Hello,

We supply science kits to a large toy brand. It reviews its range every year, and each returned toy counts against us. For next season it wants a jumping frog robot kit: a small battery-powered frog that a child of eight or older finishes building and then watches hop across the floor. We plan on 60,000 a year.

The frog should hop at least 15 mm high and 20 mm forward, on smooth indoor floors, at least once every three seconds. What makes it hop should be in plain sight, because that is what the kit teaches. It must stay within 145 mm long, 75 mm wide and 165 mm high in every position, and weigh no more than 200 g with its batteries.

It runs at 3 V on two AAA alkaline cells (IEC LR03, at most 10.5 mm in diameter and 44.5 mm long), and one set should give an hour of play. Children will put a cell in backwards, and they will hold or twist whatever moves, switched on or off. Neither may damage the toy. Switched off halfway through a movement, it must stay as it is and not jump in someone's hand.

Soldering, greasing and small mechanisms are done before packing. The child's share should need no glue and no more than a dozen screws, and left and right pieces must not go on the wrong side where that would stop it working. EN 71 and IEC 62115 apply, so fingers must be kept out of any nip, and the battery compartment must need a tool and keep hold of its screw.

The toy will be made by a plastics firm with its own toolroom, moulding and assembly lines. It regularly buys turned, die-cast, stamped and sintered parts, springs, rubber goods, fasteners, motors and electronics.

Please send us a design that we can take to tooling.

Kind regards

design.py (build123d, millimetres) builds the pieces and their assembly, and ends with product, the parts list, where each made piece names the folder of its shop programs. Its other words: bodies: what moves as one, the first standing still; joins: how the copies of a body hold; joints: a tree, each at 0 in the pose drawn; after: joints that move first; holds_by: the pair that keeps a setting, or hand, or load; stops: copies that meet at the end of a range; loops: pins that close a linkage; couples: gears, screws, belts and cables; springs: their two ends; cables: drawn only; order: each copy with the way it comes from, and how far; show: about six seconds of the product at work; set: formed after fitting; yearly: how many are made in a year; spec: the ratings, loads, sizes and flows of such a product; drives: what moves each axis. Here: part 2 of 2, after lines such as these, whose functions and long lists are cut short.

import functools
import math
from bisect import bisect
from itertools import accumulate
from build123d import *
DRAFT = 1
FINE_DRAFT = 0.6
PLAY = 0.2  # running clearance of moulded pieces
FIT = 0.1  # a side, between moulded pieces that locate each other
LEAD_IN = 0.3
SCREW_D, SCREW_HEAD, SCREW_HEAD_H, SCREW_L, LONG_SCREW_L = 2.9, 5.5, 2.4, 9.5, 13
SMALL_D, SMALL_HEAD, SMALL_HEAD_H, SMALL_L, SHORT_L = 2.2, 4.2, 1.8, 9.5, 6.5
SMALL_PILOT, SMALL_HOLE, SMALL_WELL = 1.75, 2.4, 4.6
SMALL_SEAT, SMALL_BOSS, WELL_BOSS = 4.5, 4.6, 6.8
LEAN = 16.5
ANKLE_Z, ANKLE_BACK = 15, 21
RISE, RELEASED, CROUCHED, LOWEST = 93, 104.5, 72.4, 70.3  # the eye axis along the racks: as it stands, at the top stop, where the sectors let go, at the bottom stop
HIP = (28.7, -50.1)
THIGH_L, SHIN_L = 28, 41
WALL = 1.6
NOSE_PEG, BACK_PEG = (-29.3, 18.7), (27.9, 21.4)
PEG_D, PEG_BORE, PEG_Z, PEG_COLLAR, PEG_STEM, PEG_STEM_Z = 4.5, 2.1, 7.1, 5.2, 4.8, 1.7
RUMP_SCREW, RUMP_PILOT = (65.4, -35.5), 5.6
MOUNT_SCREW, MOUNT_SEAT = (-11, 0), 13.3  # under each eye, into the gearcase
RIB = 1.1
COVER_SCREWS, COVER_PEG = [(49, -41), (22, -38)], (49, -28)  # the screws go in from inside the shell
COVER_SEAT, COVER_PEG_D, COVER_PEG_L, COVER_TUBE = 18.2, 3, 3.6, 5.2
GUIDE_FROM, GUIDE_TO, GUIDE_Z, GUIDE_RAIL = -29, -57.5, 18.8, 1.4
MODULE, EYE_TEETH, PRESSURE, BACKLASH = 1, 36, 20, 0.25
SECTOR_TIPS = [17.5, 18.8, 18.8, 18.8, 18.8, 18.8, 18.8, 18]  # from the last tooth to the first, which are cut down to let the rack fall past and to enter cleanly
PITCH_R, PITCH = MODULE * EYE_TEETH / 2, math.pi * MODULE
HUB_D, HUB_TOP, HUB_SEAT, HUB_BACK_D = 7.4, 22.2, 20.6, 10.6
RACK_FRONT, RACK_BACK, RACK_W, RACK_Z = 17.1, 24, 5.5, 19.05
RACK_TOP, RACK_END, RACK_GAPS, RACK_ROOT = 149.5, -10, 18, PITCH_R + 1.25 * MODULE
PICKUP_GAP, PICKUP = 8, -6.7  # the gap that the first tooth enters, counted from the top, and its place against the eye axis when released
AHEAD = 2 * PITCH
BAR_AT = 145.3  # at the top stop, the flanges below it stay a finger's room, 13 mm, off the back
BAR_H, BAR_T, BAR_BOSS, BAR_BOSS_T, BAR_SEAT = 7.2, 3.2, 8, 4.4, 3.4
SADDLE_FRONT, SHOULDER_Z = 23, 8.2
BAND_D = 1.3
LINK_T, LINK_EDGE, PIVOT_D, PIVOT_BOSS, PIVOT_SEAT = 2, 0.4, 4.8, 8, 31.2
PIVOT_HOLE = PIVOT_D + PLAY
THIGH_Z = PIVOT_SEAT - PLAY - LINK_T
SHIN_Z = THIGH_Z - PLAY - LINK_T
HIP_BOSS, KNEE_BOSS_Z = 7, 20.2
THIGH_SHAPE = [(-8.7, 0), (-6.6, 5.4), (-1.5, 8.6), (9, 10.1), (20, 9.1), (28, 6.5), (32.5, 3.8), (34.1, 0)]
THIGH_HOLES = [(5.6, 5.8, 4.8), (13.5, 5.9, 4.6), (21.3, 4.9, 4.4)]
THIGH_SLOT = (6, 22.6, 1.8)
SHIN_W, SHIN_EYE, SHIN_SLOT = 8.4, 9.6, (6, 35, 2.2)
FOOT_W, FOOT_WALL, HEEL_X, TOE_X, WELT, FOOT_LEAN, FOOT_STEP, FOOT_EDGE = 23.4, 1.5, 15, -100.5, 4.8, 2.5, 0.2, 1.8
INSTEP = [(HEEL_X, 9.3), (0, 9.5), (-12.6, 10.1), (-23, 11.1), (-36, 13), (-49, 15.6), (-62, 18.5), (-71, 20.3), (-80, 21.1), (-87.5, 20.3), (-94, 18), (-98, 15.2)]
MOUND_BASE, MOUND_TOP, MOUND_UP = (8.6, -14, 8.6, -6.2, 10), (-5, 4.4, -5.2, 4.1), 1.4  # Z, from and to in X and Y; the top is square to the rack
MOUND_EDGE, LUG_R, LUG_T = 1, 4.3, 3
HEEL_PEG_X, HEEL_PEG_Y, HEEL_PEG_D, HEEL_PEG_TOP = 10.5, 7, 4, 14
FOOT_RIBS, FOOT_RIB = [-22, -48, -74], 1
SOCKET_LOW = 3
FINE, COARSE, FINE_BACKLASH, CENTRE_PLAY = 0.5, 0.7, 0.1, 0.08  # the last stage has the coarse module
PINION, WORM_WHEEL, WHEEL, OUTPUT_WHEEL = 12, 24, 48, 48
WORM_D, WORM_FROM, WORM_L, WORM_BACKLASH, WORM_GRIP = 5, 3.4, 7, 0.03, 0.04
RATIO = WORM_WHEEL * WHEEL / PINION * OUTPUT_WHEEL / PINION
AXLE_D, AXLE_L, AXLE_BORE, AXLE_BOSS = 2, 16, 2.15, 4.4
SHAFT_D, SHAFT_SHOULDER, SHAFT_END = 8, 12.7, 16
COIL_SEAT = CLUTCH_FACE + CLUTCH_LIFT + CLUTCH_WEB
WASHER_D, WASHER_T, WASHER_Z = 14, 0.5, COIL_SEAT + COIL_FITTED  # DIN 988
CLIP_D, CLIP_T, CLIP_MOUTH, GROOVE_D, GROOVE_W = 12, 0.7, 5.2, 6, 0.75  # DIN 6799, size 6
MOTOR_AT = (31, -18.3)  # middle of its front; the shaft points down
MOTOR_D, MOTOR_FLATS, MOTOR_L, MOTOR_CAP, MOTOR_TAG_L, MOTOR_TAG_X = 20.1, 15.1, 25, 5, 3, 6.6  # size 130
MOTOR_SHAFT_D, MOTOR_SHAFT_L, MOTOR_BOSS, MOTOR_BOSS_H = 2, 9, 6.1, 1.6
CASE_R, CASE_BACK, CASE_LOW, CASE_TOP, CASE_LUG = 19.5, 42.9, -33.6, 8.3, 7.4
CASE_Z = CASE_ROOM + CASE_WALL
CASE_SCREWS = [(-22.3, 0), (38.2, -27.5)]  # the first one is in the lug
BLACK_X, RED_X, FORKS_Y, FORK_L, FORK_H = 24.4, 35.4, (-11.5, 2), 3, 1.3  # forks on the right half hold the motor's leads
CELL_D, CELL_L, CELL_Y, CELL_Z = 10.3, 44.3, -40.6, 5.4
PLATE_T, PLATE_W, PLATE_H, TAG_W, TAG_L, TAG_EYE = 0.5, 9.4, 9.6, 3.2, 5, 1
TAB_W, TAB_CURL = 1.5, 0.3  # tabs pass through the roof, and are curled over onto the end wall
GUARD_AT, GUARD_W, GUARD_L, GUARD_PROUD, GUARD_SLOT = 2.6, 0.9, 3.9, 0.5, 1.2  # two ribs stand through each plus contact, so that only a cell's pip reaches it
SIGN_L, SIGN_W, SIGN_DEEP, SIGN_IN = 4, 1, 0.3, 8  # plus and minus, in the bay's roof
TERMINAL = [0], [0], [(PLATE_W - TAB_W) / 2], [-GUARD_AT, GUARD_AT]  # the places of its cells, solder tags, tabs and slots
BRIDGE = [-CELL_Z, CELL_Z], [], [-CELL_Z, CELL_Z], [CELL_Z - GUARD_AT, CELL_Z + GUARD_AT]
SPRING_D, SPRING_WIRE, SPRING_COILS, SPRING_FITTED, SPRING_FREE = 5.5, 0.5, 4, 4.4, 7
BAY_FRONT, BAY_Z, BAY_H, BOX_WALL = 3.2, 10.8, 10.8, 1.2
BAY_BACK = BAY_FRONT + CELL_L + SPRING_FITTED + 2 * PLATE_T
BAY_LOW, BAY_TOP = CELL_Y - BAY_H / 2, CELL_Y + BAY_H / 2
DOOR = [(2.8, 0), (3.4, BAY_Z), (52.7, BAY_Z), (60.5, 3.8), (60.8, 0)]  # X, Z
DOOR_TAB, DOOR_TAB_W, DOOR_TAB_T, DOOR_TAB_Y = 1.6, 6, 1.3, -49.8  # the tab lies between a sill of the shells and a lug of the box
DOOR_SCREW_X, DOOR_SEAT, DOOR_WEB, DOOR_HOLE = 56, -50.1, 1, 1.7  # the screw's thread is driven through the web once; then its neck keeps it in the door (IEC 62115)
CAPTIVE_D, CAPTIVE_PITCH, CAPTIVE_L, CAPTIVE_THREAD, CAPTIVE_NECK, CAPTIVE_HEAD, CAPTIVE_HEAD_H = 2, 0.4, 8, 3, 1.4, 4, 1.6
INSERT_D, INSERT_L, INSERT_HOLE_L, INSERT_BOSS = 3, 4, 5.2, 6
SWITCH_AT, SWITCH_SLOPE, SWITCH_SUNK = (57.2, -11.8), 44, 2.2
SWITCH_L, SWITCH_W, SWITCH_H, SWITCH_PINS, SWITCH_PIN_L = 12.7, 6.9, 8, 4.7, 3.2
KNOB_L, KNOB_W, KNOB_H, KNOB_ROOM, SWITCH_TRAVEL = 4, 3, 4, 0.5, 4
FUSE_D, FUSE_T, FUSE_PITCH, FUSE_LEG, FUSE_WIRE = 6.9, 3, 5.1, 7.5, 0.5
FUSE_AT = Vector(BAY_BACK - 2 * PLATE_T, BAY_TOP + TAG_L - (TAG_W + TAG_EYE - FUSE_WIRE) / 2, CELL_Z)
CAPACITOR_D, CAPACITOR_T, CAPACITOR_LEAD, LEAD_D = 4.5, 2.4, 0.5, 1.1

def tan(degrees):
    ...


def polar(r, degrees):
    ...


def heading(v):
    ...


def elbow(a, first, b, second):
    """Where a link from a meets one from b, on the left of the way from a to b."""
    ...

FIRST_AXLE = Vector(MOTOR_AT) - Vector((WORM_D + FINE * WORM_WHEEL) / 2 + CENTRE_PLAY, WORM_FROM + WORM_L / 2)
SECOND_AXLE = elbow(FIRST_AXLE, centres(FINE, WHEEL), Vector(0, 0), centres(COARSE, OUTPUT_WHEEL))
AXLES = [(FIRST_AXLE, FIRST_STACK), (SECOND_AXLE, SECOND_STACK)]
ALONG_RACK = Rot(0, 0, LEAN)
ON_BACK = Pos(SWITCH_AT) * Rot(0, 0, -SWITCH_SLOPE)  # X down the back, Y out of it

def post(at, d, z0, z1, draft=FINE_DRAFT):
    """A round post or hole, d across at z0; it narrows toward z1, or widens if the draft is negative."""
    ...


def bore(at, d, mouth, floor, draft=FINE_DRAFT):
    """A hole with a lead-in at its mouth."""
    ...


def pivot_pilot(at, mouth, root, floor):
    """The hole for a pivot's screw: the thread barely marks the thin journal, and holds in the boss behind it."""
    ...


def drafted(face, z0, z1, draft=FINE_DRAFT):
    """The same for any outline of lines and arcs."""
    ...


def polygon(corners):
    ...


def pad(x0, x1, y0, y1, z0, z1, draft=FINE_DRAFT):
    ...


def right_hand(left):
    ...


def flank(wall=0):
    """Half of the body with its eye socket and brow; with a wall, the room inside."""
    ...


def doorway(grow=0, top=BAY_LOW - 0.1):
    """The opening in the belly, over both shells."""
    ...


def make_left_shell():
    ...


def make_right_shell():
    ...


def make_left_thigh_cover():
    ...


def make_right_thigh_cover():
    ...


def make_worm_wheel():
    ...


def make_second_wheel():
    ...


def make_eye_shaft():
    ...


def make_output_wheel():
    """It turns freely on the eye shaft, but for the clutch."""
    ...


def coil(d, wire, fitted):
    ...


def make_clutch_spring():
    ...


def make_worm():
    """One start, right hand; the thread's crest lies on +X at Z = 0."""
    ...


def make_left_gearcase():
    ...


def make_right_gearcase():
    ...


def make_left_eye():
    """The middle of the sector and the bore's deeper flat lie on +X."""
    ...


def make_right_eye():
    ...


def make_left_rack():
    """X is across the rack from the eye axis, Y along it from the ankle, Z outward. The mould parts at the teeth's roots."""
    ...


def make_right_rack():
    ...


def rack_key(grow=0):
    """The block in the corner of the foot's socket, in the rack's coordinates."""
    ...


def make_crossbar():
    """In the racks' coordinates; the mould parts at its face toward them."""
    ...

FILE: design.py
# Legs and feet


@functools.cache
def make_left_thigh():
    """The hip is at the origin, the knee on +X."""
    start, end, wide = THIGH_SLOT
    with BuildPart() as thigh:
        with BuildSketch(Plane.XY.offset(THIGH_Z)):
            with BuildLine():
                Spline(*THIGH_SHAPE, *[(x, -y) for x, y in THIGH_SHAPE[-2:0:-1]], periodic=True)
            make_face()
            for x, y, d in THIGH_HOLES:
                with Locations((x, y)):
                    Circle(d / 2, mode=Mode.SUBTRACT)
            with Locations(((start + end) / 2, 0)):
                RectangleRounded(end - start, wide, 0.5, mode=Mode.SUBTRACT)
        extrude(amount=LINK_T, dir=(0, 0, 1))
        fillet(thigh.faces().sort_by(Axis.Z)[-1].outer_wire().edges(), LINK_EDGE)
        add([bore((x, 0), PIVOT_HOLE, THIGH_Z, THIGH_Z + LINK_T, 0) for x in (0, THIGH_L)], mode=Mode.SUBTRACT)
    return thigh.part


def make_right_thigh():
    return right_hand(make_left_thigh())


def make_shin():
    """The ankle is at the origin, the knee on +X."""
    start, end, wide = SHIN_SLOT
    outer, knee = SHIN_Z + LINK_T, (SHIN_L, 0)
    with BuildPart() as shin:
        with BuildSketch(Plane.XY.offset(SHIN_Z)):
            with Locations((SHIN_L / 2, 0)):
                Rectangle(SHIN_L, SHIN_W)
            with Locations((0, 0), knee):
                Circle(SHIN_EYE / 2)
            with Locations(((start + end) / 2, 0)):
                RectangleRounded(end - start, wide, 0.4, mode=Mode.SUBTRACT)
        extrude(amount=LINK_T)
        add(post((0, 0), PIVOT_BOSS, outer, PIVOT_SEAT - PLAY))
        add(bore((0, 0), PIVOT_HOLE, SHIN_Z, PIVOT_SEAT), mode=Mode.SUBTRACT)
        add(post(knee, PIVOT_BOSS, SHIN_Z, KNEE_BOSS_Z, DRAFT))
        fillet(shin.edges().sort_by(Axis.Z)[0], LINK_EDGE)
        add(post(knee, PIVOT_D, outer, PIVOT_SEAT))
        add(pivot_pilot(knee, PIVOT_SEAT, outer, KNEE_BOSS_Z + 0.95), mode=Mode.SUBTRACT)
    return shin.part


def foot_form(wall=0):
    """The foot without its fittings; with a wall, the room under it."""
    half, heel, toe = FOOT_W / 2 - FOOT_STEP - wall, HEEL_X - FOOT_STEP - wall, TOE_X + FOOT_STEP + wall
    top = [(min(max(x, INSTEP[-1][0] + wall * 0.8), heel - WELT * tan(FOOT_LEAN)), z - wall * (0.7 if x == INSTEP[-1][0] else 1.03)) for x, z in INSTEP]
    edge = FOOT_EDGE - 0.7 * wall
    with BuildPart() as form:
        with BuildSketch(Plane.XZ) as profile:
            with BuildLine():
                Spline(*top)
                Polyline(top[-1], (toe, WELT), (heel, WELT), top[0])
            make_face()
            fillet(profile.vertices().filter_by(lambda v: v.Y > WELT + 1), edge + 0.3)
        extrude(amount=FOOT_W, both=True)
        with BuildSketch(Plane.YZ.shift_origin((0, 0, WELT))):
            Trapezoid(2 * half, 20, 90 - FOOT_LEAN, align=(Align.CENTER, Align.MIN))
        extrude(amount=-TOE_X, both=True, mode=Mode.INTERSECT)
        fillet(form.edges().filter_by(lambda e: abs(e.center().Y) > half / 2 and e.center().Z > WELT + 0.1), edge)
        with BuildSketch(mode=Mode.PRIVATE) as welt:
            with Locations(((heel + toe) / 2, 0)):
                RectangleRounded(heel - toe + 2 * FOOT_STEP, 2 * (half + FOOT_STEP), edge)
        add(drafted(welt.face(), 0, WELT, DRAFT))
    return form.part


def on_rack(across, along):
    """A point of the rack, as X and Z of the foot."""
    return Vector(across - ANKLE_BACK, along).rotate(Axis.Z, LEAN) + Vector(0, ANKLE_Z)


def mound():
    z, *base = MOUND_BASE
    front, back = (on_rack(ANKLE_BACK + x, MOUND_UP) for x in MOUND_TOP[:2])
    rims = [(Vector(base[0], z), Vector(base[1], z), *base[2:]), (front, back, *MOUND_TOP[2:])]
    wires = [Wire.make_polygon([(a.X, y0, a.Y), (b.X, y0, b.Y), (b.X, y1, b.Y), (a.X, y1, a.Y)]) for a, b, y0, y1 in rims]
    return Solid.make_loft([wire.fillet_2d(r, wire.vertices()) for wire, r in zip(wires, (2 * MOUND_EDGE, MOUND_EDGE))], ruled=True)


def socket_x(across, z):
    """Where a line of the rack, so far across it, passes the height z in the foot."""
    return (across - ANKLE_BACK) / math.cos(math.radians(LEAN)) + (ANKLE_Z - z) * tan(LEAN)


def socket_cut(corners, z0, z1):
    """A share of the rack's socket, from corners in X and Z; it widens from z0 toward z1."""
    half = RACK_W / 2 + FIT
    return Solid.extrude(polygon([(x, -RACK_W, z) for x, z in corners]), (0, 2 * RACK_W, 0)) & pad(-20, 20, -half, half, z0, z1, -FINE_DRAFT)


def socket_corners():
    """The foot of the socket's front wall, the top of its back wall, and the edge of the ledge that the rack stands on.
    The cavity reaches down to the ledge; behind it the core comes up."""
    end, top = on_rack(RACK_FRONT - FIT, RACK_END), on_rack(RACK_BACK + FIT, MOUND_UP)
    return end, top, end + Vector(1, tan(LEAN)) * (top.X - 0.8 - end.X)


def mound_core(grow=0):
    return pad(-9.5 - grow, -4.4 + grow, -3.6 - grow, 4.6 + grow, 5, 10 + grow, 8)


def heel_cores(grow=0):
    return [post((HEEL_PEG_X, y), HEEL_PEG_D - 2.2 + 2 * grow, WELT, HEEL_PEG_TOP - FOOT_WALL + grow) for y in (HEEL_PEG_Y, -HEEL_PEG_Y)]


@functools.cache
def make_left_foot():
    front, back, half = RACK_FRONT - FIT, RACK_BACK + FIT, RACK_W / 2 + FIT
    end, top, step = socket_corners()
    outward = Plane((0, 0, ANKLE_Z), x_dir=(1, 0, 0), z_dir=(0, -1, 0))
    with BuildPart() as room:
        add(foot_form(FOOT_WALL))
        for x in FOOT_RIBS:
            add(pad(x - FOOT_RIB / 2, x + FOOT_RIB / 2, -FOOT_W, FOOT_W, SOCKET_LOW, 25, -FINE_DRAFT), mode=Mode.SUBTRACT)
        add(pad(socket_x(front, 9) - 1.3, socket_x(back, SOCKET_LOW) + 1.2, -half - 1.2, half + 1.2, SOCKET_LOW, 12, -FINE_DRAFT), mode=Mode.SUBTRACT)
        add(mound_core())
        add(heel_cores())
    with BuildPart() as foot:
        add(foot_form())
        add(mound())
        with BuildSketch(outward.offset(half)):
            with BuildLine():
                shoulder = polar(LUG_R, 10)
                Polyline(shoulder, (shoulder.X + 6 * tan(10), shoulder.Y - 6), (-shoulder.X - 6 * tan(10), shoulder.Y - 6), (-shoulder.X, shoulder.Y))
                ThreePointArc((-shoulder.X, shoulder.Y), (0, LUG_R), shoulder)
            make_face()
        extrude(amount=LUG_T, dir=(0, -1, 0))
        add(outward * post((0, 0), HIP_BOSS, half + LUG_T, SHIN_Z - PLAY - RACK_Z))
        add(outward * post((0, 0), PIVOT_D, SHIN_Z - PLAY - RACK_Z, PIVOT_SEAT - RACK_Z))
        for y in (HEEL_PEG_Y, -HEEL_PEG_Y):
            add(post((HEEL_PEG_X, y), HEEL_PEG_D, HEEL_PEG_TOP, INSTEP[0][1] - 0.5, -DRAFT))
        fillet(foot.edges().filter_by(GeomType.CIRCLE).filter_by(lambda e: abs(e.radius - HEEL_PEG_D / 2) < 0.01), 0.9)
        add(room.part, mode=Mode.SUBTRACT)
        add(socket_cut([(socket_x(front, 20), 20), (end.X, end.Y), (step.X, step.Y), (top.X, top.Y), (top.X, 20)], end.Y, 20), mode=Mode.SUBTRACT)
        add(socket_cut([(top.X, top.Y), (step.X, step.Y), (step.X - 0.1, 0), (socket_x(back, 0), 0)], top.Y, 0), mode=Mode.SUBTRACT)
        add(outward * (ALONG_RACK * Pos(-ANKLE_BACK, 0) * rack_key()))
        add(outward * pivot_pilot((0, 0), PIVOT_SEAT - RACK_Z, SHIN_Z - PLAY - RACK_Z, half - 0.2), mode=Mode.SUBTRACT)
    return foot.part


def make_right_foot():
    left = make_left_foot()
    with BuildPart() as foot:
        add(left.mirror(Plane.XZ))
    return foot.part


# Battery box, door and contacts

UPWARD = Plane((0, 0, 0), x_dir=(1, 0, 0), z_dir=(0, 1, 0))  # its Z is the body's Y


def make_battery_box():
    roof, lean = BAY_TOP + BOX_WALL, BAY_H * tan(FINE_DRAFT)
    with BuildPart() as box:
        add(UPWARD * pad(BAY_FRONT - BOX_WALL, BAY_BACK + BOX_WALL, -BAY_Z - BOX_WALL, BAY_Z + BOX_WALL, BAY_LOW, roof))
        add(UPWARD * post((DOOR_SCREW_X, 0), INSERT_BOSS, BAY_LOW, BAY_LOW + INSERT_HOLE_L + BOX_WALL))
        add(UPWARD * pad(BAY_FRONT - BOX_WALL, BAY_FRONT - lean, -DOOR_TAB_W / 2, DOOR_TAB_W / 2, BAY_LOW, DOOR_TAB_Y + DOOR_TAB_T + LEAD_IN))
        add(UPWARD * pad(BAY_FRONT - lean, BAY_BACK + lean, -BAY_Z - lean, BAY_Z + lean, BAY_LOW, BAY_TOP), mode=Mode.SUBTRACT)
        add(UPWARD * pad(BAY_FRONT + 6, BAY_BACK + 0.5, -RIB / 2, RIB / 2, BAY_TOP, BAY_TOP - 2.6))  # parts the cells
        add(UPWARD * bore((DOOR_SCREW_X, 0), INSERT_D, BAY_LOW, BAY_LOW + INSERT_HOLE_L, 0), mode=Mode.SUBTRACT)
        plus_ends = (BAY_FRONT, 1, CELL_Z), (BAY_BACK, -1, -CELL_Z)  # the end wall, the way into the bay, the cell
        for wall, way, cell in plus_ends:
            ends = sorted((wall - way * 0.5, wall + way * (PLATE_T + GUARD_PROUD)))
            add([UPWARD * pad(*ends, at - GUARD_W / 2, at + GUARD_W / 2, BAY_TOP, BAY_TOP - GUARD_L) for at in (cell - GUARD_AT, cell + GUARD_AT)])
        with BuildSketch(UPWARD.offset(BAY_TOP)):
            for wall, way, cell in plus_ends:
                with Locations((wall + way * SIGN_IN, cell)):
                    Rectangle(SIGN_W, SIGN_L)
                with Locations((wall + way * SIGN_IN, cell), (wall + way * SIGN_IN, -cell)):
                    Rectangle(SIGN_L, SIGN_W)
        extrude(amount=SIGN_DEEP, mode=Mode.SUBTRACT)
        with BuildSketch(UPWARD.offset(BAY_TOP)):  # slots for the contacts' tags and tabs
            slot = PLATE_T + FIT
            for x, middles, (_, tags, tabs, _) in ((BAY_FRONT + slot / 2, [0], BRIDGE), (BAY_BACK - slot / 2, [-CELL_Z, CELL_Z], TERMINAL)):
                for at, wide in [*[(z, TAG_W) for z in tags], *[(z, TAB_W) for z in tabs]]:
                    with Locations([(x, middle - at) for middle in middles]):
                        Rectangle(slot, wide + 2 * FIT)
        extrude(amount=BOX_WALL, mode=Mode.SUBTRACT)
    return box.part


def make_battery_door():
    nose = DOOR[0][0] + PLAY
    with BuildPart() as room:
        add(flank(WALL))
        add(UPWARD * post((DOOR_SCREW_X, 0), WELL_BOSS - 0.4, BAY_LOW, -60, -FINE_DRAFT), mode=Mode.SUBTRACT)
        add(UPWARD * pad(10, 45, -CELL_Z - RIB / 2, -CELL_Z + RIB / 2, BAY_LOW + 0.1, -60, -FINE_DRAFT), mode=Mode.SUBTRACT)  # keeps the cell up
        add(UPWARD * pad(nose - 1, nose + 1.6, -DOOR_TAB_W / 2, DOOR_TAB_W / 2, DOOR_TAB_Y + 0.1, -60, 0), mode=Mode.SUBTRACT)
    with BuildPart() as door:
        add(flank())
        add(doorway(-PLAY, BAY_LOW + 0.5), mode=Mode.INTERSECT)
        add(room.part, mode=Mode.SUBTRACT)
        mirror(about=Plane.XY)
        add(UPWARD * pad(nose - DOOR_TAB, nose + 1.6, -DOOR_TAB_W / 2, DOOR_TAB_W / 2, DOOR_TAB_Y, DOOR_TAB_Y + DOOR_TAB_T, 0))
        add(UPWARD * post((DOOR_SCREW_X, 0), DOOR_HOLE, DOOR_SEAT, DOOR_SEAT + DOOR_WEB, 0), mode=Mode.SUBTRACT)
        add(UPWARD * post((DOOR_SCREW_X, 0), SMALL_HOLE, DOOR_SEAT + DOOR_WEB, BAY_LOW, -FINE_DRAFT), mode=Mode.SUBTRACT)  # the thread backs into it
        add(UPWARD * post((DOOR_SCREW_X, 0), SMALL_WELL, DOOR_SEAT, -60, -FINE_DRAFT), mode=Mode.SUBTRACT)
    return door.part


def contact_outline(cells, tags, tabs, slots, tab_length):
    """Corners of a contact plate, with their radii; its top edge, which lies against the roof, is on Y = 0."""
    left, right = cells[0] - PLATE_W / 2, cells[-1] + PLATE_W / 2
    corners = [(left, 0, 0), (left, -PLATE_H, 1), (right, -PLATE_H, 1), (right, 0, 0)]
    steps = [*[(x, TAG_W / 2, TAG_L, 0.9) for x in tags], *[(x, TAB_W / 2, tab_length, 0) for x in tabs], *[(x, GUARD_SLOT / 2, -GUARD_L - 0.5, 0.4) for x in slots]]
    for at, half, top, r in sorted(steps, reverse=True):
        corners += [(at + half, 0, 0), (at + half, top, r), (at - half, top, r), (at - half, 0, 0)]
    corners = [(round(x, 3), y, r) for x, y, r in corners]
    return [c for c in corners if corners.count(c) == 1]


def contact_blank(cells, tags, tabs, slots, tab_length):
    corners = contact_outline(cells, tags, tabs, slots, tab_length)
    with BuildPart() as plate:
        with BuildSketch() as blank:
            Polygon(*[c[:2] for c in corners], align=None)
            for x, y, r in corners:
                if r:
                    fillet(blank.vertices().sort_by_distance((x, y, 0))[0], r)
            for x in tags:
                with Locations((x, TAG_L - TAG_W / 2)):
                    Circle(TAG_EYE / 2, mode=Mode.SUBTRACT)
        extrude(amount=PLATE_T)
    return plate.part


def contact(cells, tags, tabs, slots):
    """As it is once fitted, with its tabs curled."""
    blank = contact_blank(cells, tags, tabs, slots, BOX_WALL)
    with BuildPart() as plate:
        add(blank)
        ends = [f for f in blank.faces().filter_by(Axis.Y) if abs(f.center().Y - BOX_WALL) < 0.01]
        revolve(ends, Axis((0, BOX_WALL, -TAB_CURL), (-1, 0, 0)), 180)
    return plate.part


def make_terminal_plate():
    return contact(*TERMINAL)


def make_bridge_plate():
    return contact(*BRIDGE)


def make_contact_spring():
    return coil(SPRING_D, SPRING_WIRE, SPRING_FITTED)


# Bought parts


def pan_screw(shank, head, high):
    """The shank's corners run from its tip to the head."""
    with BuildPart() as screw:
        with BuildSketch(Plane.XZ) as profile:
            Polygon(*shank, (head / 2, 0), (head / 2, high), (0, high), align=None)
            fillet(profile.vertices().sort_by_distance((head / 2, high, 0))[0], 0.2 * high)
        revolve(axis=Axis.Z)
        for turn in (0, 90):  # cross recess
            with BuildSketch(Plane.XZ.rotated((0, 0, turn))):
                Polygon((-0.3 * head, high), (-0.1 * head, 0.3 * high), (0.1 * head, 0.3 * high), (0.3 * head, high), align=None)
            extrude(amount=0.07 * head, both=True, mode=Mode.SUBTRACT)
    return screw.part


def tapping_screw(d, length, head, high):
    return pan_screw([(0, -length), (0.1 * d, -length), (d / 2, 0.8 * d - length), (d / 2, 0)], head, high)


def make_captive_screw():
    r, neck, tip, end = CAPTIVE_D / 2, CAPTIVE_NECK / 2, -CAPTIVE_L, CAPTIVE_THREAD - CAPTIVE_L
    return pan_screw([(0, tip), (neck, tip), (r, tip + r - neck), (r, end), (neck, end), (neck, 0)], CAPTIVE_HEAD, CAPTIVE_HEAD_H)


def make_insert():
    with BuildPart() as insert:
        with BuildSketch():
            Circle(INSERT_D / 2)
            Circle(CAPTIVE_D / 2, mode=Mode.SUBTRACT)
        extrude(amount=-INSERT_L)
    return insert.part


def make_axle():
    with BuildPart() as axle:
        Cylinder(AXLE_D / 2, AXLE_L, align=(Align.CENTER, Align.CENTER, Align.MIN))
        chamfer(axle.edges().filter_by(GeomType.CIRCLE), 0.2)
    return axle.part


def make_cell():
    with BuildPart() as cell:
        Cylinder(CELL_D / 2, CELL_L - 1.2, align=(Align.CENTER, Align.CENTER, Align.MIN))
        chamfer(cell.edges().filter_by(GeomType.CIRCLE), 0.4)
        Cylinder(1.85, CELL_L, align=(Align.CENTER, Align.CENTER, Align.MIN))
    return cell.part


def make_motor():
    with BuildPart() as motor:
        for less, top, length in ((0, 0, MOTOR_L - MOTOR_CAP), (1, MOTOR_CAP - MOTOR_L, MOTOR_CAP)):  # can and end cap
            with BuildSketch(Plane.XY.offset(top)):
                Circle((MOTOR_D - less) / 2)
                Rectangle(MOTOR_D, MOTOR_FLATS - less, mode=Mode.INTERSECT)
            extrude(amount=-length)
        fillet(motor.faces().sort_by(Axis.Z)[-1].edges(), 0.9)
        add(post((0, 0), MOTOR_BOSS, -MOTOR_L - MOTOR_TAG_L / 2, MOTOR_BOSS_H, 0))
        add(post((0, 0), MOTOR_SHAFT_D + 0.04, -2.6, MOTOR_BOSS_H, 0), mode=Mode.SUBTRACT)
        with Locations((-MOTOR_TAG_X, 0, -MOTOR_L), (MOTOR_TAG_X, 0, -MOTOR_L)):
            Box(0.4, 2, MOTOR_TAG_L, align=(Align.CENTER, Align.CENTER, Align.MAX))
    return motor.part


def make_motor_shaft():
    with BuildPart() as shaft:
        add(post((0, 0), MOTOR_SHAFT_D, -2.5, MOTOR_SHAFT_L, 0))
        chamfer(shaft.edges().group_by(Axis.Z)[-1], 0.2)
    return shaft.part


def make_capacitor():
    """Its leads are bent apart, to the motor's tags."""
    with BuildPart() as capacitor:
        with Locations((0, CAPACITOR_D / 2 - 0.6, 0)):
            Cylinder(CAPACITOR_D / 2, CAPACITOR_T)
        fillet(capacitor.edges().filter_by(GeomType.CIRCLE), 0.9)
        Cylinder(CAPACITOR_LEAD / 2, 2 * MOTOR_TAG_X - 0.4, rotation=(0, 90, 0))
    return capacitor.part


def make_fuse():
    """The tip of the leg that goes into the plus terminal is at the origin; the other leg is cut shorter, for the lead."""
    with BuildPart() as fuse:
        with Locations((FUSE_LEG, FUSE_PITCH / 2, 0)):
            Cylinder(FUSE_D / 2, FUSE_T)
        fillet(fuse.edges().filter_by(GeomType.CIRCLE), 1)
        for tip in ((0, 0, 0), (FUSE_LEG / 3, FUSE_PITCH, 0)):
            add(Solid.make_cylinder(FUSE_WIRE / 2, FUSE_LEG - tip[0], Plane(tip, z_dir=(1, 0, 0))))
    return fuse.part


def make_washer():
    with BuildPart() as washer:
        with BuildSketch():
            Circle(WASHER_D / 2)
            Circle(SHAFT_D / 2 + 0.03, mode=Mode.SUBTRACT)
        extrude(amount=WASHER_T)
    return washer.part


def make_retainer():
    """An E-clip, open toward +X."""
    with BuildPart() as retainer:
        with BuildSketch():
            Circle(CLIP_D / 2)
            Circle(GROOVE_D / 2, mode=Mode.SUBTRACT)
            Rectangle(CLIP_D, CLIP_MOUTH, align=(Align.MIN, Align.CENTER), mode=Mode.SUBTRACT)
        extrude(amount=CLIP_T)
    return retainer.part


def make_switch_body():
    with BuildPart() as body:
        with Locations((0, 0, SWITCH_H)):
            Box(SWITCH_L - 0.4, SWITCH_W - 0.4, SWITCH_H, align=(Align.CENTER, Align.CENTER, Align.MAX))  # base
            Box(SWITCH_L, SWITCH_W, SWITCH_H - 0.8, align=(Align.CENTER, Align.CENTER, Align.MAX))  # steel frame
            Box(KNOB_L + SWITCH_TRAVEL + 0.2, KNOB_W + 0.2, 2, mode=Mode.SUBTRACT)
        with Locations([(k * SWITCH_PINS, 0, 0) for k in (-1, 0, 1)]):
            Box(1.2, 0.4, SWITCH_PIN_L, align=(Align.CENTER, Align.CENTER, Align.MAX))
    return body.part


def make_switch_knob():
    with BuildPart() as knob:
        with Locations((-SWITCH_TRAVEL / 2, 0, SWITCH_H - 0.95)):
            Box(KNOB_L, KNOB_W, KNOB_H + 0.95, align=(Align.CENTER, Align.CENTER, Align.MIN))
    return knob.part


def band(corners):
    """A rubber band as it lies stretched: half of its way, from the middle plane back to it, as (point, bend radius)."""
    points, edges = [Vector(p) for p, _ in corners], []
    last = points[0]
    for before, corner, after, (_, r) in zip(points, points[1:], points[2:], corners[1:]):
        into, out = (corner - before).normalized(), (after - corner).normalized()
        cut = r * tan(into.get_angle(out) / 2)
        edges += [Edge.make_line(last, corner - into * cut), Edge.make_tangent_arc(corner - into * cut, into, last := corner + out * cut)]
    with BuildPart() as loop:
        with BuildSketch(Plane(points[0], z_dir=(0, 0, 1))):
            Circle(BAND_D / 2)
        sweep(path=Wire([*edges, Edge.make_line(last, points[-1])]))
        mirror(about=Plane.XY)
    return loop.part


def at_bar(across, along, z):
    """A point of the crossbar, in the body's coordinates."""
    return Vector(across, along - RISE, z).rotate(Axis.Z, LEAN)


def round_peg(peg, way, slope, z):
    """The band's way round a peg's stem and under its tube, beginning on the middle plane."""
    under = Vector(peg) + polar(PEG_D / 2 + BAND_D / 2, slope - 90)
    behind = under + polar(z + 0.9, slope) * way
    return [(behind, 0), (behind + Vector(0, 0, z), z - 1)], under + Vector(0, 0, z)


def make_main_band():
    over = BAR_AT + BAR_H / 2 + BAND_D / 2
    nose, under_nose = round_peg(NOSE_PEG, -1, 19, 3.6)
    back, under_back = round_peg(BACK_PEG, 1, -14, 2.4)
    return band([*nose, (under_nose + polar(0.88, 19), 2.8), (at_bar(SADDLE_FRONT + 0.38, over, 3.9), 1.5), (at_bar(RACK_BACK + BAR_T + 0.55, over, 3.9), 2.2),
                 (under_back - polar(1.55, -14), 2.8), *back[::-1]])


def make_hitched_band():
    over, under = BAR_AT + BAR_H / 2 + BAND_D / 2, BAR_AT - BAR_H / 2 - BAND_D / 2
    front, rear = SADDLE_FRONT - BAND_D / 2, RACK_BACK + BAR_T + BAND_D / 2
    nose, under_nose = round_peg(NOSE_PEG, -1, 19, 2.35)
    bight = front - BAND_D - 0.4
    return band([*nose, (under_nose + polar(0.67, 19), 2.8), (at_bar(front, under - 0.6, 0.65), 1), (at_bar(front, over, 2.5), 1.5), (at_bar(rear, over, 2.5), 2.2),
                 (at_bar(rear, under - 0.1, 2.3), 2.2), (at_bar(bight, under + 0.5, 2.2), 1.4), (at_bar(bight, under + 0.5, 0), 0)])


# Where everything stands

SIDE_ON = Pos(0, 0, ANKLE_Z) * Rot(90, 0, 0)
LEGS = SIDE_ON * ALONG_RACK * Pos(-ANKLE_BACK, 0, 0)

BODY = LEGS * Pos(0, RISE, 0) * ALONG_RACK.inverse()
OVER = Rot(180, 0, 0)
HIP_AT = Vector(-ANKLE_BACK, RISE).rotate(Axis.Z, LEAN) + Vector(HIP)
KNEE_AT = elbow(Vector(0, 0), SHIN_L, HIP_AT, THIGH_L)
SHIN = SIDE_ON * Rot(0, 0, heading(KNEE_AT))
THIGH = SIDE_ON * Pos(HIP_AT) * Rot(0, 0, heading(KNEE_AT - HIP_AT))
MOTOR = BODY * Pos(MOTOR_AT) * Rot(90, 0, 0)
SWITCH = BODY * ON_BACK * Pos(0, -SWITCH_SUNK - SWITCH_H, 0) * Rot(-90, 0, 180)


def meshed(at, turn, teeth, pinion_at):
    """The angle of a pinion that meshes with a wheel."""
    way = heading(pinion_at - at)
    return way + 180 + 180 / PINION - (turn - way) * teeth / PINION


EYE_TURN = LEAN + math.degrees((PICKUP + AHEAD + RELEASED - RISE + BACKLASH / 2 - 0.02) / PITCH_R) - (len(SECTOR_TIPS) - 1) * 180 / EYE_TEETH
SECOND_TURN = meshed(Vector(0, 0), EYE_TURN, OUTPUT_WHEEL, SECOND_AXLE)
FIRST_TURN = meshed(SECOND_AXLE, SECOND_TURN, WHEEL, FIRST_AXLE)
WORM_TURN = FIRST_TURN * WORM_WHEEL - 360 * WORM_L / 2 / (math.pi * FINE)
EYES = BODY * Rot(0, 0, EYE_TURN)
FRONT_PLATE = BODY * Pos(BAY_FRONT, BAY_TOP, 0) * Rot(0, 90, 0)
BACK_PLATE = BODY * Pos(BAY_BACK, BAY_TOP, 0) * Rot(0, -90, 0)
ON_PLATE = Pos(CELL_Z, CELL_Y - BAY_TOP, PLATE_T)

if __name__ == "__main__":
    shin, axle, cell, terminal, spring = make_shin(), make_axle(), make_cell(), make_terminal_plate(), make_contact_spring()
    screw = tapping_screw(SCREW_D, SCREW_L, SCREW_HEAD, SCREW_HEAD_H)
    long_screw = tapping_screw(SCREW_D, LONG_SCREW_L, SCREW_HEAD, SCREW_HEAD_H)
    small_screw = tapping_screw(SMALL_D, SMALL_L, SMALL_HEAD, SMALL_HEAD_H)
    short_screw = tapping_screw(SMALL_D, SHORT_L, SMALL_HEAD, SMALL_HEAD_H)
    sides = (Location(), OVER)
    assembly = Compound(children=[
        Pos(0, -RACK_Z, 0) * make_left_foot(),  # Left foot-1
        Pos(0, RACK_Z, 0) * make_right_foot(),  # Right foot-1
        LEGS * Pos(0, 0, RACK_Z) * make_left_rack(),  # Left rack-1
        LEGS * Pos(0, 0, -RACK_Z) * make_right_rack(),  # Right rack-1
        LEGS * make_crossbar(),  # Crossbar-1
        *[LEGS * Pos(RACK_BACK + BAR_SEAT, BAR_AT, z) * Rot(0, 90, 0) * screw for z in (RACK_Z, -RACK_Z)],  # Crossbar screw
        *[SIDE_ON * side * Pos(0, 0, PIVOT_SEAT) * long_screw for side in sides],  # Ankle screw
        *[SHIN * side * shin for side in sides],  # Shin link
        *[SIDE_ON * Pos(KNEE_AT) * side * Pos(0, 0, PIVOT_SEAT) * screw for side in sides],  # Knee screw
        THIGH * make_left_thigh(),  # Left thigh link-1
        THIGH * make_right_thigh(),  # Right thigh link-1
        *[BODY * Pos(HIP) * side * Pos(0, 0, PIVOT_SEAT) * screw for side in sides],  # Hip screw
        BODY * make_left_shell(),  # Left shell-1
        BODY * make_right_shell(),  # Right shell-1
        BODY * Pos(RUMP_SCREW) * OVER * Pos(0, 0, SMALL_SEAT) * small_screw,  # Shell screw-1
        *[BODY * Pos(MOUNT_SCREW) * side * Pos(0, 0, MOUNT_SEAT) * short_screw for side in sides],  # Mounting screw
        BODY * make_left_thigh_cover(),  # Left thigh cover-1
        BODY * make_right_thigh_cover(),  # Right thigh cover-1
        *[BODY * Pos(at) * side * Pos(0, 0, COVER_SEAT - WALL) * OVER * short_screw for side in sides for at in COVER_SCREWS],  # Cover screw
        EYES * make_left_eye(),  # Left eye wheel-1
        EYES * make_right_eye(),  # Right eye wheel-1
        *[BODY * side * Pos(0, 0, HUB_SEAT) * long_screw for side in sides],  # Eye screw
        BODY * make_left_gearcase(),  # Left gearcase-1
        BODY * make_right_gearcase(),  # Right gearcase-1
        *[BODY * Pos(at) * OVER * Pos(0, 0, SMALL_SEAT) * small_screw for at in CASE_SCREWS],  # Gearcase screw
        *[BODY * Pos(at) * Pos(0, 0, -AXLE_L / 2) * axle for at, _ in AXLES],  # Axle
        EYES * make_output_wheel(),  # Output gear-1
        EYES * make_eye_shaft(),  # Eye shaft-1
        EYES * Pos(0, 0, COIL_SEAT) * make_clutch_spring(),  # Clutch spring-1
        EYES * Pos(0, 0, WASHER_Z) * make_washer(),  # Clutch washer-1
        EYES * Pos(0, 0, WASHER_Z + WASHER_T) * make_retainer(),  # Retainer-1
        BODY * Pos(SECOND_AXLE) * Rot(0, 0, SECOND_TURN) * make_second_wheel(),  # Second gear-1
        BODY * Pos(FIRST_AXLE) * Rot(0, 0, FIRST_TURN) * make_worm_wheel(),  # Worm wheel-1
        MOTOR * Pos(0, 0, WORM_FROM) * Rot(0, 0, WORM_TURN) * make_worm(),  # Worm-1
        MOTOR * make_motor(),  # Motor-1
        MOTOR * make_motor_shaft(),  # Motor shaft-1
        BODY * Pos(MOTOR_AT) * Pos(0, MOTOR_L + MOTOR_TAG_L - 0.5, 0) * make_capacitor(),  # Capacitor-1
        BODY * Pos(FUSE_AT) * make_fuse(),  # Fuse-1
        SWITCH * make_switch_body(),  # Switch-1
        SWITCH * make_switch_knob(),  # Switch knob-1
        BODY * make_battery_box(),  # Battery box-1
        BODY * make_battery_door(),  # Battery door-1
        BODY * Pos(DOOR_SCREW_X, DOOR_SEAT, 0) * Rot(90, 0, 0) * make_captive_screw(),  # Door screw-1
        BODY * Pos(DOOR_SCREW_X, BAY_LOW, 0) * Rot(90, 0, 0) * make_insert(),  # Door insert-1
        FRONT_PLATE * make_bridge_plate(),  # Bridge contact-1
        *[BACK_PLATE * Pos(z, 0, 0) * terminal for z in (CELL_Z, -CELL_Z)],  # Terminal contact
        *[plate * Pos(-2 * CELL_Z, 0, 0) * ON_PLATE * spring for plate in (FRONT_PLATE, BACK_PLATE)],  # Contact spring
        *[plate * Pos(-2 * CELL_Z, 0, SPRING_FITTED) * ON_PLATE * cell for plate in (FRONT_PLATE, BACK_PLATE)],  # Cell
        BODY * make_main_band(),  # Main rubber band-1
        BODY * make_hitched_band(),  # Hitched rubber band-1
    ])


def world(place, *point):
    return [round(v, 3) for v in (place * Pos(*point)).position]


def way(place, *direction):
    return [round(v, 5) for v in (place * Pos(*direction)).position - place.position]


def moulded(name, material, finish):
    return {name: {"folder": name.lower().replace(" ", "_"), "material": material, "finish": finish}}


def hinge(name, on, moves, place, at=(0, 0), **more):
    return {"name": name, "type": "hinge", "on": on, "moves": moves, "at": world(place, *tuple(at)[:2], 0), "axis": way(place, 0, 0, 1), **more}


def lead(finish, *points):
    return {"d": LEAD_D, "finish": finish, "through": [["body", world(BODY, *p), way(BODY, *Vector(d).normalized())] for p, d in points]}


def over_gearcase(x):
    """A lead's way through its two forks, and over the top edge."""
    return [*[((x, y, LEAD_Z), (0, 1, 0)) for y in (FORKS_Y[0] - FORK_L / 2, CASE_TOP - 0.5)], ((x, CASE_TOP + 3.3, LEAD_Z + 3.8), (0, 0, 1))]


def put(copies, source=None, travel=40, **more):
    return {"put": copies if isinstance(copies, list) else [copies], **({"from": source, "travel": travel} if source else {}), **more}


def wind(to, crouch, start):
    return {"move": {"eyes": round(to, 2), "crouch": round(crouch, 2)}, "seconds": round((to - start) / EYE_SPEED, 2), "steady": True}


def hop(turn):
    """One turn of the eyes: the sectors wind the body down, their last teeth slip off, the bands throw it up, and the bare rims pass."""
    at, top, low = 360 * turn, RISE - RELEASED, RISE - CROUCHED - (0 if turn else AHEAD)
    return [wind(at + LEAVES, low, at + ENTERS * bool(turn)), wind(at + LEAVES + 6, low, at + LEAVES), wind(at + LEAVES + 18, top, at + LEAVES + 6), wind(at + 360 + ENTERS, top, at + LEAVES + 18)]


MOTOR_RPM, MOTOR_RATED, MOTOR_STALL = 10500, 0.0007, 0.0024  # on two fresh cells, which sag under load: the mean over a hop; N m lasting, and stalled
EFFICIENCY = 0.5 * 0.85**2  # the greased worm, and two spur stages
EYE_SPEED = round(6 * MOTOR_RPM / RATIO)  # degrees a second
EYE_RATED, EYE_STALL = (round(torque * RATIO * EFFICIENCY, 3) for torque in (MOTOR_RATED, MOTOR_STALL))
# A stroke ends at 0.14 N m on the eyes, friction included. The greased clutch slips at 0.22; the motor stalls at 0.33 on fresh cells, and at 0.19 on cells run down to 1.1 V.
BAND_PULL, BAND_SIDE_PULL = 7.2, 3.3  # N on the crossbar when crouched: along the racks, and toward the nose
FORCED_TORQUE = 0.49  # N m, from a hand that turns the eyes against a clutch that has run dry
ENTERS, STANDS, LEAVES = (math.degrees((RISE - AHEAD - at) / PITCH_R) for at in (RELEASED, RISE, CROUCHED))  # the eyes' turn while the sectors are in the racks
LIME, GREEN, GREY, WHITE, BLACK = "#8cc61e plastic", "#0f9632 plastic", "#c6c9cc plastic", "#f0eee4 plastic", "#26282a plastic"
LEFT, RIGHT, UP, DOWN, FRONT, BACK = [0, -1, 0], [0, 1, 0], [0, 0, 1], [0, 0, -1], [-1, 0, 0], [1, 0, 0]
DOWN_RACK, BEHIND_RACK = way(LEGS, 0, -1, 0), way(LEGS, 1, 0, 0)
MOTOR_NAME = "small brushed DC motor 130, 3 V, 12000 rpm"
SWITCH_NAME = "slide switch SPDT, 12.7 x 6.9, 4 mm travel, lever 4"
TAG_X, TAG_Y, MOTOR_TAG_Y = BAY_BACK - PLATE_T / 2, BAY_TOP + TAG_L, MOTOR_AT[1] + MOTOR_L + MOTOR_TAG_L
SWITCH_PIN = [tuple((ON_BACK * Pos(x, -SWITCH_SUNK - SWITCH_H - SWITCH_PIN_L + 0.6, 0)).position) for x in (0, -SWITCH_PINS)]
LEAD_Z = -CASE_Z - LEAD_D / 2 - FIT

product = {
    "name": "Jumping frog robot toy kit",
    "yearly": 60000,
    "pieces": {
        **moulded("Left shell", "ABS", LIME), **moulded("Right shell", "ABS", LIME),
        **moulded("Left thigh cover", "ABS", LIME), **moulded("Right thigh cover", "ABS", LIME),
        **moulded("Battery door", "ABS", LIME), **moulded("Battery box", "ABS", LIME),
        **moulded("Left foot", "ABS", GREEN), **moulded("Right foot", "ABS", GREEN),
        **moulded("Left thigh link", "ABS", GREEN), **moulded("Right thigh link", "ABS", GREEN), **moulded("Shin link", "ABS", GREEN),
        **moulded("Left rack", "ABS", GREY), **moulded("Right rack", "ABS", GREY), **moulded("Crossbar", "ABS", GREY),
        **moulded("Left eye wheel", "acetal (POM)", GREY), **moulded("Right eye wheel", "acetal (POM)", GREY),
        **moulded("Left gearcase", "ABS", BLACK), **moulded("Right gearcase", "ABS", BLACK),
        **moulded("Worm", "acetal (POM)", WHITE), **moulded("Worm wheel", "PA6", WHITE), **moulded("Second gear", "acetal (POM)", WHITE),
        **moulded("Output gear", "PA6", WHITE), **moulded("Eye shaft", "acetal (POM)", WHITE),
        "Clutch spring": {"folder": "clutch_spring", "material": "spring steel", "finish": "spring steel"},
        "Terminal contact": {"folder": "terminal_contact", "material": "brass C260", "finish": "nickel", "set": True},
        "Bridge contact": {"folder": "bridge_contact", "material": "brass C260", "finish": "nickel", "set": True},
        "Contact spring": {"folder": "contact_spring", "material": "spring steel", "finish": "nickel"},
        "Motor": {"bought": MOTOR_NAME, "material": "steel", "finish": "zinc steel", "grams": 16.6},
        "Motor shaft": {"bought": MOTOR_NAME, "material": "steel", "finish": "steel", "grams": 0.27},
        "Capacitor": {"bought": "ceramic disc capacitor 100 nF 50 V", "material": "ceramic", "finish": "#c8822d plastic", "grams": 0.15},
        "Fuse": {"bought": "resettable PTC fuse, radial, 16 V, 0.5 A hold, 1 A trip", "material": "epoxy", "finish": "#d9a521 plastic", "grams": 0.25},
        "Clutch washer": {"bought": "shim ring 8 x 14 x 0.5, steel, DIN 988", "material": "steel strip, cold rolled", "finish": "steel", "grams": 0.407},
        "Retainer": {"bought": "DIN6799 6"},
        "Door screw": {"bought": "captive pan head screw M2 x 8, cross recess, necked shank, thread 3 long", "material": "steel", "finish": "zinc steel", "grams": 0.27,
                       "threads": [{"male": True, "d": CAPTIVE_D, "pitch": CAPTIVE_PITCH, "from": [0, 0, CAPTIVE_THREAD - CAPTIVE_L], "to": [0, 0, -CAPTIVE_L]}]},
        "Door insert": {"bought": "INSERT M2x4"},
        "Switch": {"bought": SWITCH_NAME, "material": "zinc steel", "finish": "zinc steel", "grams": 1.54},
        "Switch knob": {"bought": SWITCH_NAME, "material": "pom", "finish": "black plastic", "grams": 0.3},
        "Cell": {"bought": "CELL AAA", "grams": 11.5},
        "Axle": {"bought": "ISO2338 2x16"},
        **{f"{name} screw": {"bought": "TAPPING 2.9x9.5", "finish": "blackened steel"} for name in ("Crossbar", "Knee", "Hip")},
        **{f"{name} screw": {"bought": "TAPPING 2.9x13", "finish": "blackened steel"} for name in ("Ankle", "Eye")},
        **{f"{name} screw": {"bought": "TAPPING 2.2x9.5", "finish": "zinc steel"} for name in ("Shell", "Gearcase")},
        **{f"{name} screw": {"bought": "TAPPING 2.2x6.5", "finish": "zinc steel"} for name in ("Mounting", "Cover")},
        "Main rubber band": {"bought": "rubber band size 16, 64 x 1.6 x 1.1", "material": "rubber NR", "finish": "#0c8a34 rubber", "grams": 0.21},
        "Hitched rubber band": {"bought": "rubber band size 16, 64 x 1.6 x 1.1", "material": "rubber NR", "finish": "#0c8a34 rubber", "grams": 0.21},
    },
    "bodies": {
        "legs": ["Left foot-1", "Right foot-1", "Left rack-1", "Right rack-1", "Crossbar-1", "Crossbar screw-1", "Crossbar screw-2", "Ankle screw-1", "Ankle screw-2"],
        "body": ["Left shell-1", "Right shell-1", "Shell screw-1", "Mounting screw-1", "Mounting screw-2", "Left thigh cover-1", "Right thigh cover-1",
                 "Cover screw-1", "Cover screw-2", "Cover screw-3", "Cover screw-4", "Hip screw-1", "Hip screw-2",
                 "Left gearcase-1", "Right gearcase-1", "Gearcase screw-1", "Gearcase screw-2", "Axle-1", "Axle-2", "Motor-1", "Capacitor-1", "Fuse-1", "Switch-1",
                 "Battery box-1", "Battery door-1", "Door screw-1", "Door insert-1", "Bridge contact-1", "Terminal contact-1", "Terminal contact-2", "Contact spring-1", "Contact spring-2",
                 "Cell-1", "Cell-2", "Main rubber band-1", "Hitched rubber band-1"],  # the bands stretch between body and crossbar
        "eyes": ["Eye shaft-1", "Output gear-1", "Clutch spring-1", "Clutch washer-1", "Retainer-1", "Left eye wheel-1", "Right eye wheel-1", "Eye screw-1", "Eye screw-2"],
        "second gear": ["Second gear-1"],
        "worm wheel": ["Worm wheel-1"],
        "rotor": ["Motor shaft-1", "Worm-1"],
        "knob": ["Switch knob-1"],
        "left shin": ["Shin link-1", "Knee screw-1"],
        "right shin": ["Shin link-2", "Knee screw-2"],
        "left thigh": ["Left thigh link-1"],
        "right thigh": ["Right thigh link-1"],
    },
    "joins": [
        ["Worm-1", "Motor shaft-1", "press"], ["Door insert-1", "Battery box-1", "press"],
        *[[plate, "Battery box-1", "stake"] for plate in ("Bridge contact-1", "Terminal contact-1", "Terminal contact-2")],
        ["Contact spring-1", "Bridge contact-1", "solder"], ["Contact spring-2", "Terminal contact-2", "solder"],
        ["Capacitor-1", "Motor-1", "solder"], ["Fuse-1", "Terminal contact-1", "solder"],
    ],
    # The eyes' sectors drive "crouch" for about 100 degrees of each turn, at 18 mm a radian. For the rest of the turn it is free, and the bands drive it back.
    "joints": [
        {"name": "crouch", "type": "slide", "on": "legs", "moves": "body", "at": world(LEGS, ANKLE_BACK, RISE + (GUIDE_FROM + GUIDE_TO) / 2, 0), "axis": DOWN_RACK, "range": [RISE - RELEASED, round(RISE - LOWEST, 1)], "after": {"eyes": 180}},
        hinge("eyes", "body", "eyes", BODY),
        hinge("second gear", "body", "second gear", BODY, SECOND_AXLE),
        hinge("worm wheel", "body", "worm wheel", BODY, FIRST_AXLE),
        hinge("rotor", "body", "rotor", MOTOR),
        {"name": "switch", "type": "slide", "on": "body", "moves": "knob", "at": world(SWITCH, 0, 0, SWITCH_H), "axis": way(SWITCH, 1, 0, 0), "range": [0, SWITCH_TRAVEL], "holds_by": ["Switch knob-1", "Switch-1"]},
        *[hinge(f"{side} ankle", "legs", f"{side} shin", SIDE_ON * Pos(0, 0, z * SHIN_Z)) for side, z in (("left", 1), ("right", -1))],
        *[hinge(f"{side} knee", f"{side} shin", f"{side} thigh", SIDE_ON * Pos(0, 0, z * THIGH_Z), KNEE_AT) for side, z in (("left", 1), ("right", -1))],
    ],
    "loops": [{"between": [f"{side} thigh", "body"], "at": world(BODY, *HIP, z * THIGH_Z), "axis": LEFT} for side, z in (("left", 1), ("right", -1))],
    "stops": [{"joint": "crouch", "at": RISE - RELEASED, "between": ["Left rack-1", "Left shell-1"]},
              {"joint": "crouch", "at": round(RISE - LOWEST, 1), "between": ["Shin link-1", "Left thigh cover-1"]}],
    "couples": [
        {"follows": "second gear", "drive": "eyes", "ratio": -OUTPUT_WHEEL / PINION, "between": ["Second gear-1", "Output gear-1"]},
        {"follows": "worm wheel", "drive": "second gear", "ratio": -WHEEL / PINION, "between": ["Worm wheel-1", "Second gear-1"]},
        {"follows": "rotor", "drive": "worm wheel", "ratio": WORM_WHEEL, "between": ["Worm-1", "Worm wheel-1"]},
    ],
    "drives": [{"joint": "eyes", "by": ["Motor-1", "Motor shaft-1"], "rated": EYE_RATED, "peak": EYE_STALL, "speed": EYE_SPEED}],
    "springs": [
        {"copy": "Hitched rubber band-1", "from": ["body", world(BODY, *NOSE_PEG, 0)], "to": ["legs", world(LEGS, RACK_BACK, BAR_AT, 0)]},
        *[{"copy": "Main rubber band-1", "from": ["body", world(BODY, *peg, 0)], "to": ["legs", world(LEGS, across, BAR_AT + BAR_H / 2, 0)]}  # it runs from peg to peg over the crossbar
          for peg, across in ((NOSE_PEG, SADDLE_FRONT), (BACK_PEG, RACK_BACK + BAR_T))],
    ],
    # Rail: 3 V from two AAA cells; 0.2 A between hops, 0.7 A at the end of a stroke, 0.35 A root mean square. Held eyes slip the clutch at 1 A, where the fuse trips;
    # a locked motor draws 1.45 A from fresh cells. There is no driver, sensor or brake.
    # Plus -> fuse -> red lead -> switch (3 A) -> red lead -> motor, with 100 nF across it -> black lead -> minus. The leads are 26 AWG and soldered
    "cables": [
        lead("red rubber", (tuple(FUSE_AT + Vector(FUSE_LEG / 3, FUSE_PITCH)), (-1, 0, -0.2)), (SWITCH_PIN[0], (-0.2, 1, -0.6))),
        lead("red rubber", (SWITCH_PIN[1], (-0.1, -0.2, -1)), ((44.5, -18.6, -7), (0, 0, -1)), ((41, -18, -10.3), (-1, 0.25, 0)), *over_gearcase(RED_X),
             ((MOTOR_AT[0] + MOTOR_TAG_X, MOTOR_TAG_Y, -0.5), (0.2, -0.5, 1))),
        lead("black rubber", ((TAG_X, TAG_Y, -CELL_Z), (-1, 0.6, -0.5)), ((43, -26, -10.4), (-1, 0.4, -0.1)), ((28, -20, -10), (-1, 0.8, 0)), *over_gearcase(BLACK_X),
             ((MOTOR_AT[0] - MOTOR_TAG_X, MOTOR_TAG_Y, -0.5), (0, -0.5, 1))),
    ],
    "order": [
        {"group": "motor", "steps": [put(["Motor-1", "Motor shaft-1"]), put("Worm-1", DOWN), put("Capacitor-1", UP)]},
        # The clutch's ribs, the worm, the teeth, the pins and the shaft's bearings get silicone grease as they go in
        {"group": "clutch", "steps": [put("Eye shaft-1"), *[put(name, LEFT) for name in ("Output gear-1", "Clutch spring-1", "Clutch washer-1")], put("Retainer-1", way(EYES, -1, 0, 0))]},
        {"group": "gearbox", "steps": [
            put("Left gearcase-1"), put(["Axle-1", "Axle-2"], RIGHT), put("Second gear-1", RIGHT), put("Worm wheel-1", RIGHT), put("@clutch", RIGHT),
            put("@motor", RIGHT), put("Right gearcase-1", RIGHT), put(["Gearcase screw-1", "Gearcase screw-2"], RIGHT)]},
        {"group": "bridge", "steps": [put("Bridge contact-1"), put("Contact spring-1", BACK)]},  # the springs are soldered on away from the plastic
        {"group": "minus", "steps": [put("Terminal contact-2"), put("Contact spring-2", FRONT)]},
        {"group": "battery box", "steps": [put("Battery box-1"), put("Door insert-1", DOWN), put("@bridge", DOWN), put("@minus", DOWN), put("Terminal contact-1", DOWN), put("Fuse-1", BACK)]},
        {"group": "right half", "steps": [put("Right shell-1"), put("Right rack-1", RIGHT), put("Right thigh cover-1", RIGHT), put(["Cover screw-3", "Cover screw-4"], LEFT)]},
        put("Left shell-1"), put("Left rack-1", LEFT), put("Left thigh cover-1", LEFT), put(["Cover screw-1", "Cover screw-2"], RIGHT),
        put("@gearbox", RIGHT), put("Mounting screw-1", LEFT), put("@battery box", RIGHT), put(["Switch-1", "Switch knob-1"], RIGHT),
        put("@right half", RIGHT), put(["Shell screw-1", "Mounting screw-2"], RIGHT),
        put(["Cell-1", "Cell-2"], DOWN),
        put("Battery door-1", path=[[3, 0, -0.7], [0, 0, -30]], turn={"at": world(BODY, DOOR[0][0], DOOR_TAB_Y - 2.5, 0), "axis": RIGHT, "angle": 14}),
        put("Door screw-1", DOWN),
        put("Crossbar-1", BEHIND_RACK), put(["Crossbar screw-1", "Crossbar screw-2"], BEHIND_RACK),
        put(["Left foot-1", "Right foot-1"], DOWN_RACK),
        put("Shin link-1", LEFT), put("Shin link-2", RIGHT), put("Ankle screw-1", LEFT), put("Ankle screw-2", RIGHT),
        put("Left thigh link-1", LEFT), put("Right thigh link-1", RIGHT), put(["Hip screw-1", "Knee screw-1"], LEFT), put(["Hip screw-2", "Knee screw-2"], RIGHT),
        put("Left eye wheel-1", LEFT), put("Right eye wheel-1", RIGHT), put("Eye screw-1", LEFT), put("Eye screw-2", RIGHT),
        put("Hitched rubber band-1", in_place="tied"), put("Main rubber band-1", in_place="wound"),  # both are stretched and hooked on
    ],
    "show": [{"move": {"switch": SWITCH_TRAVEL}, "seconds": 0.8}, *hop(0), *hop(1), wind(720 + STANDS, 0, 720 + ENTERS), {"move": {"switch": 0}, "seconds": 0.4}],
    "spec": {"volts": 3, "watts": 1.5, "run_hours": 1, "use": "toy", "grams": 185,
             "loads": [{"on": "Crossbar-1", "newtons": round(math.hypot(BAND_PULL, BAND_SIDE_PULL), 1), "way": way(LEGS, *Vector(-BAND_SIDE_PULL, -BAND_PULL).normalized())},
                       {"joint": "eyes", "newton_metres": FORCED_TORQUE}]},
}
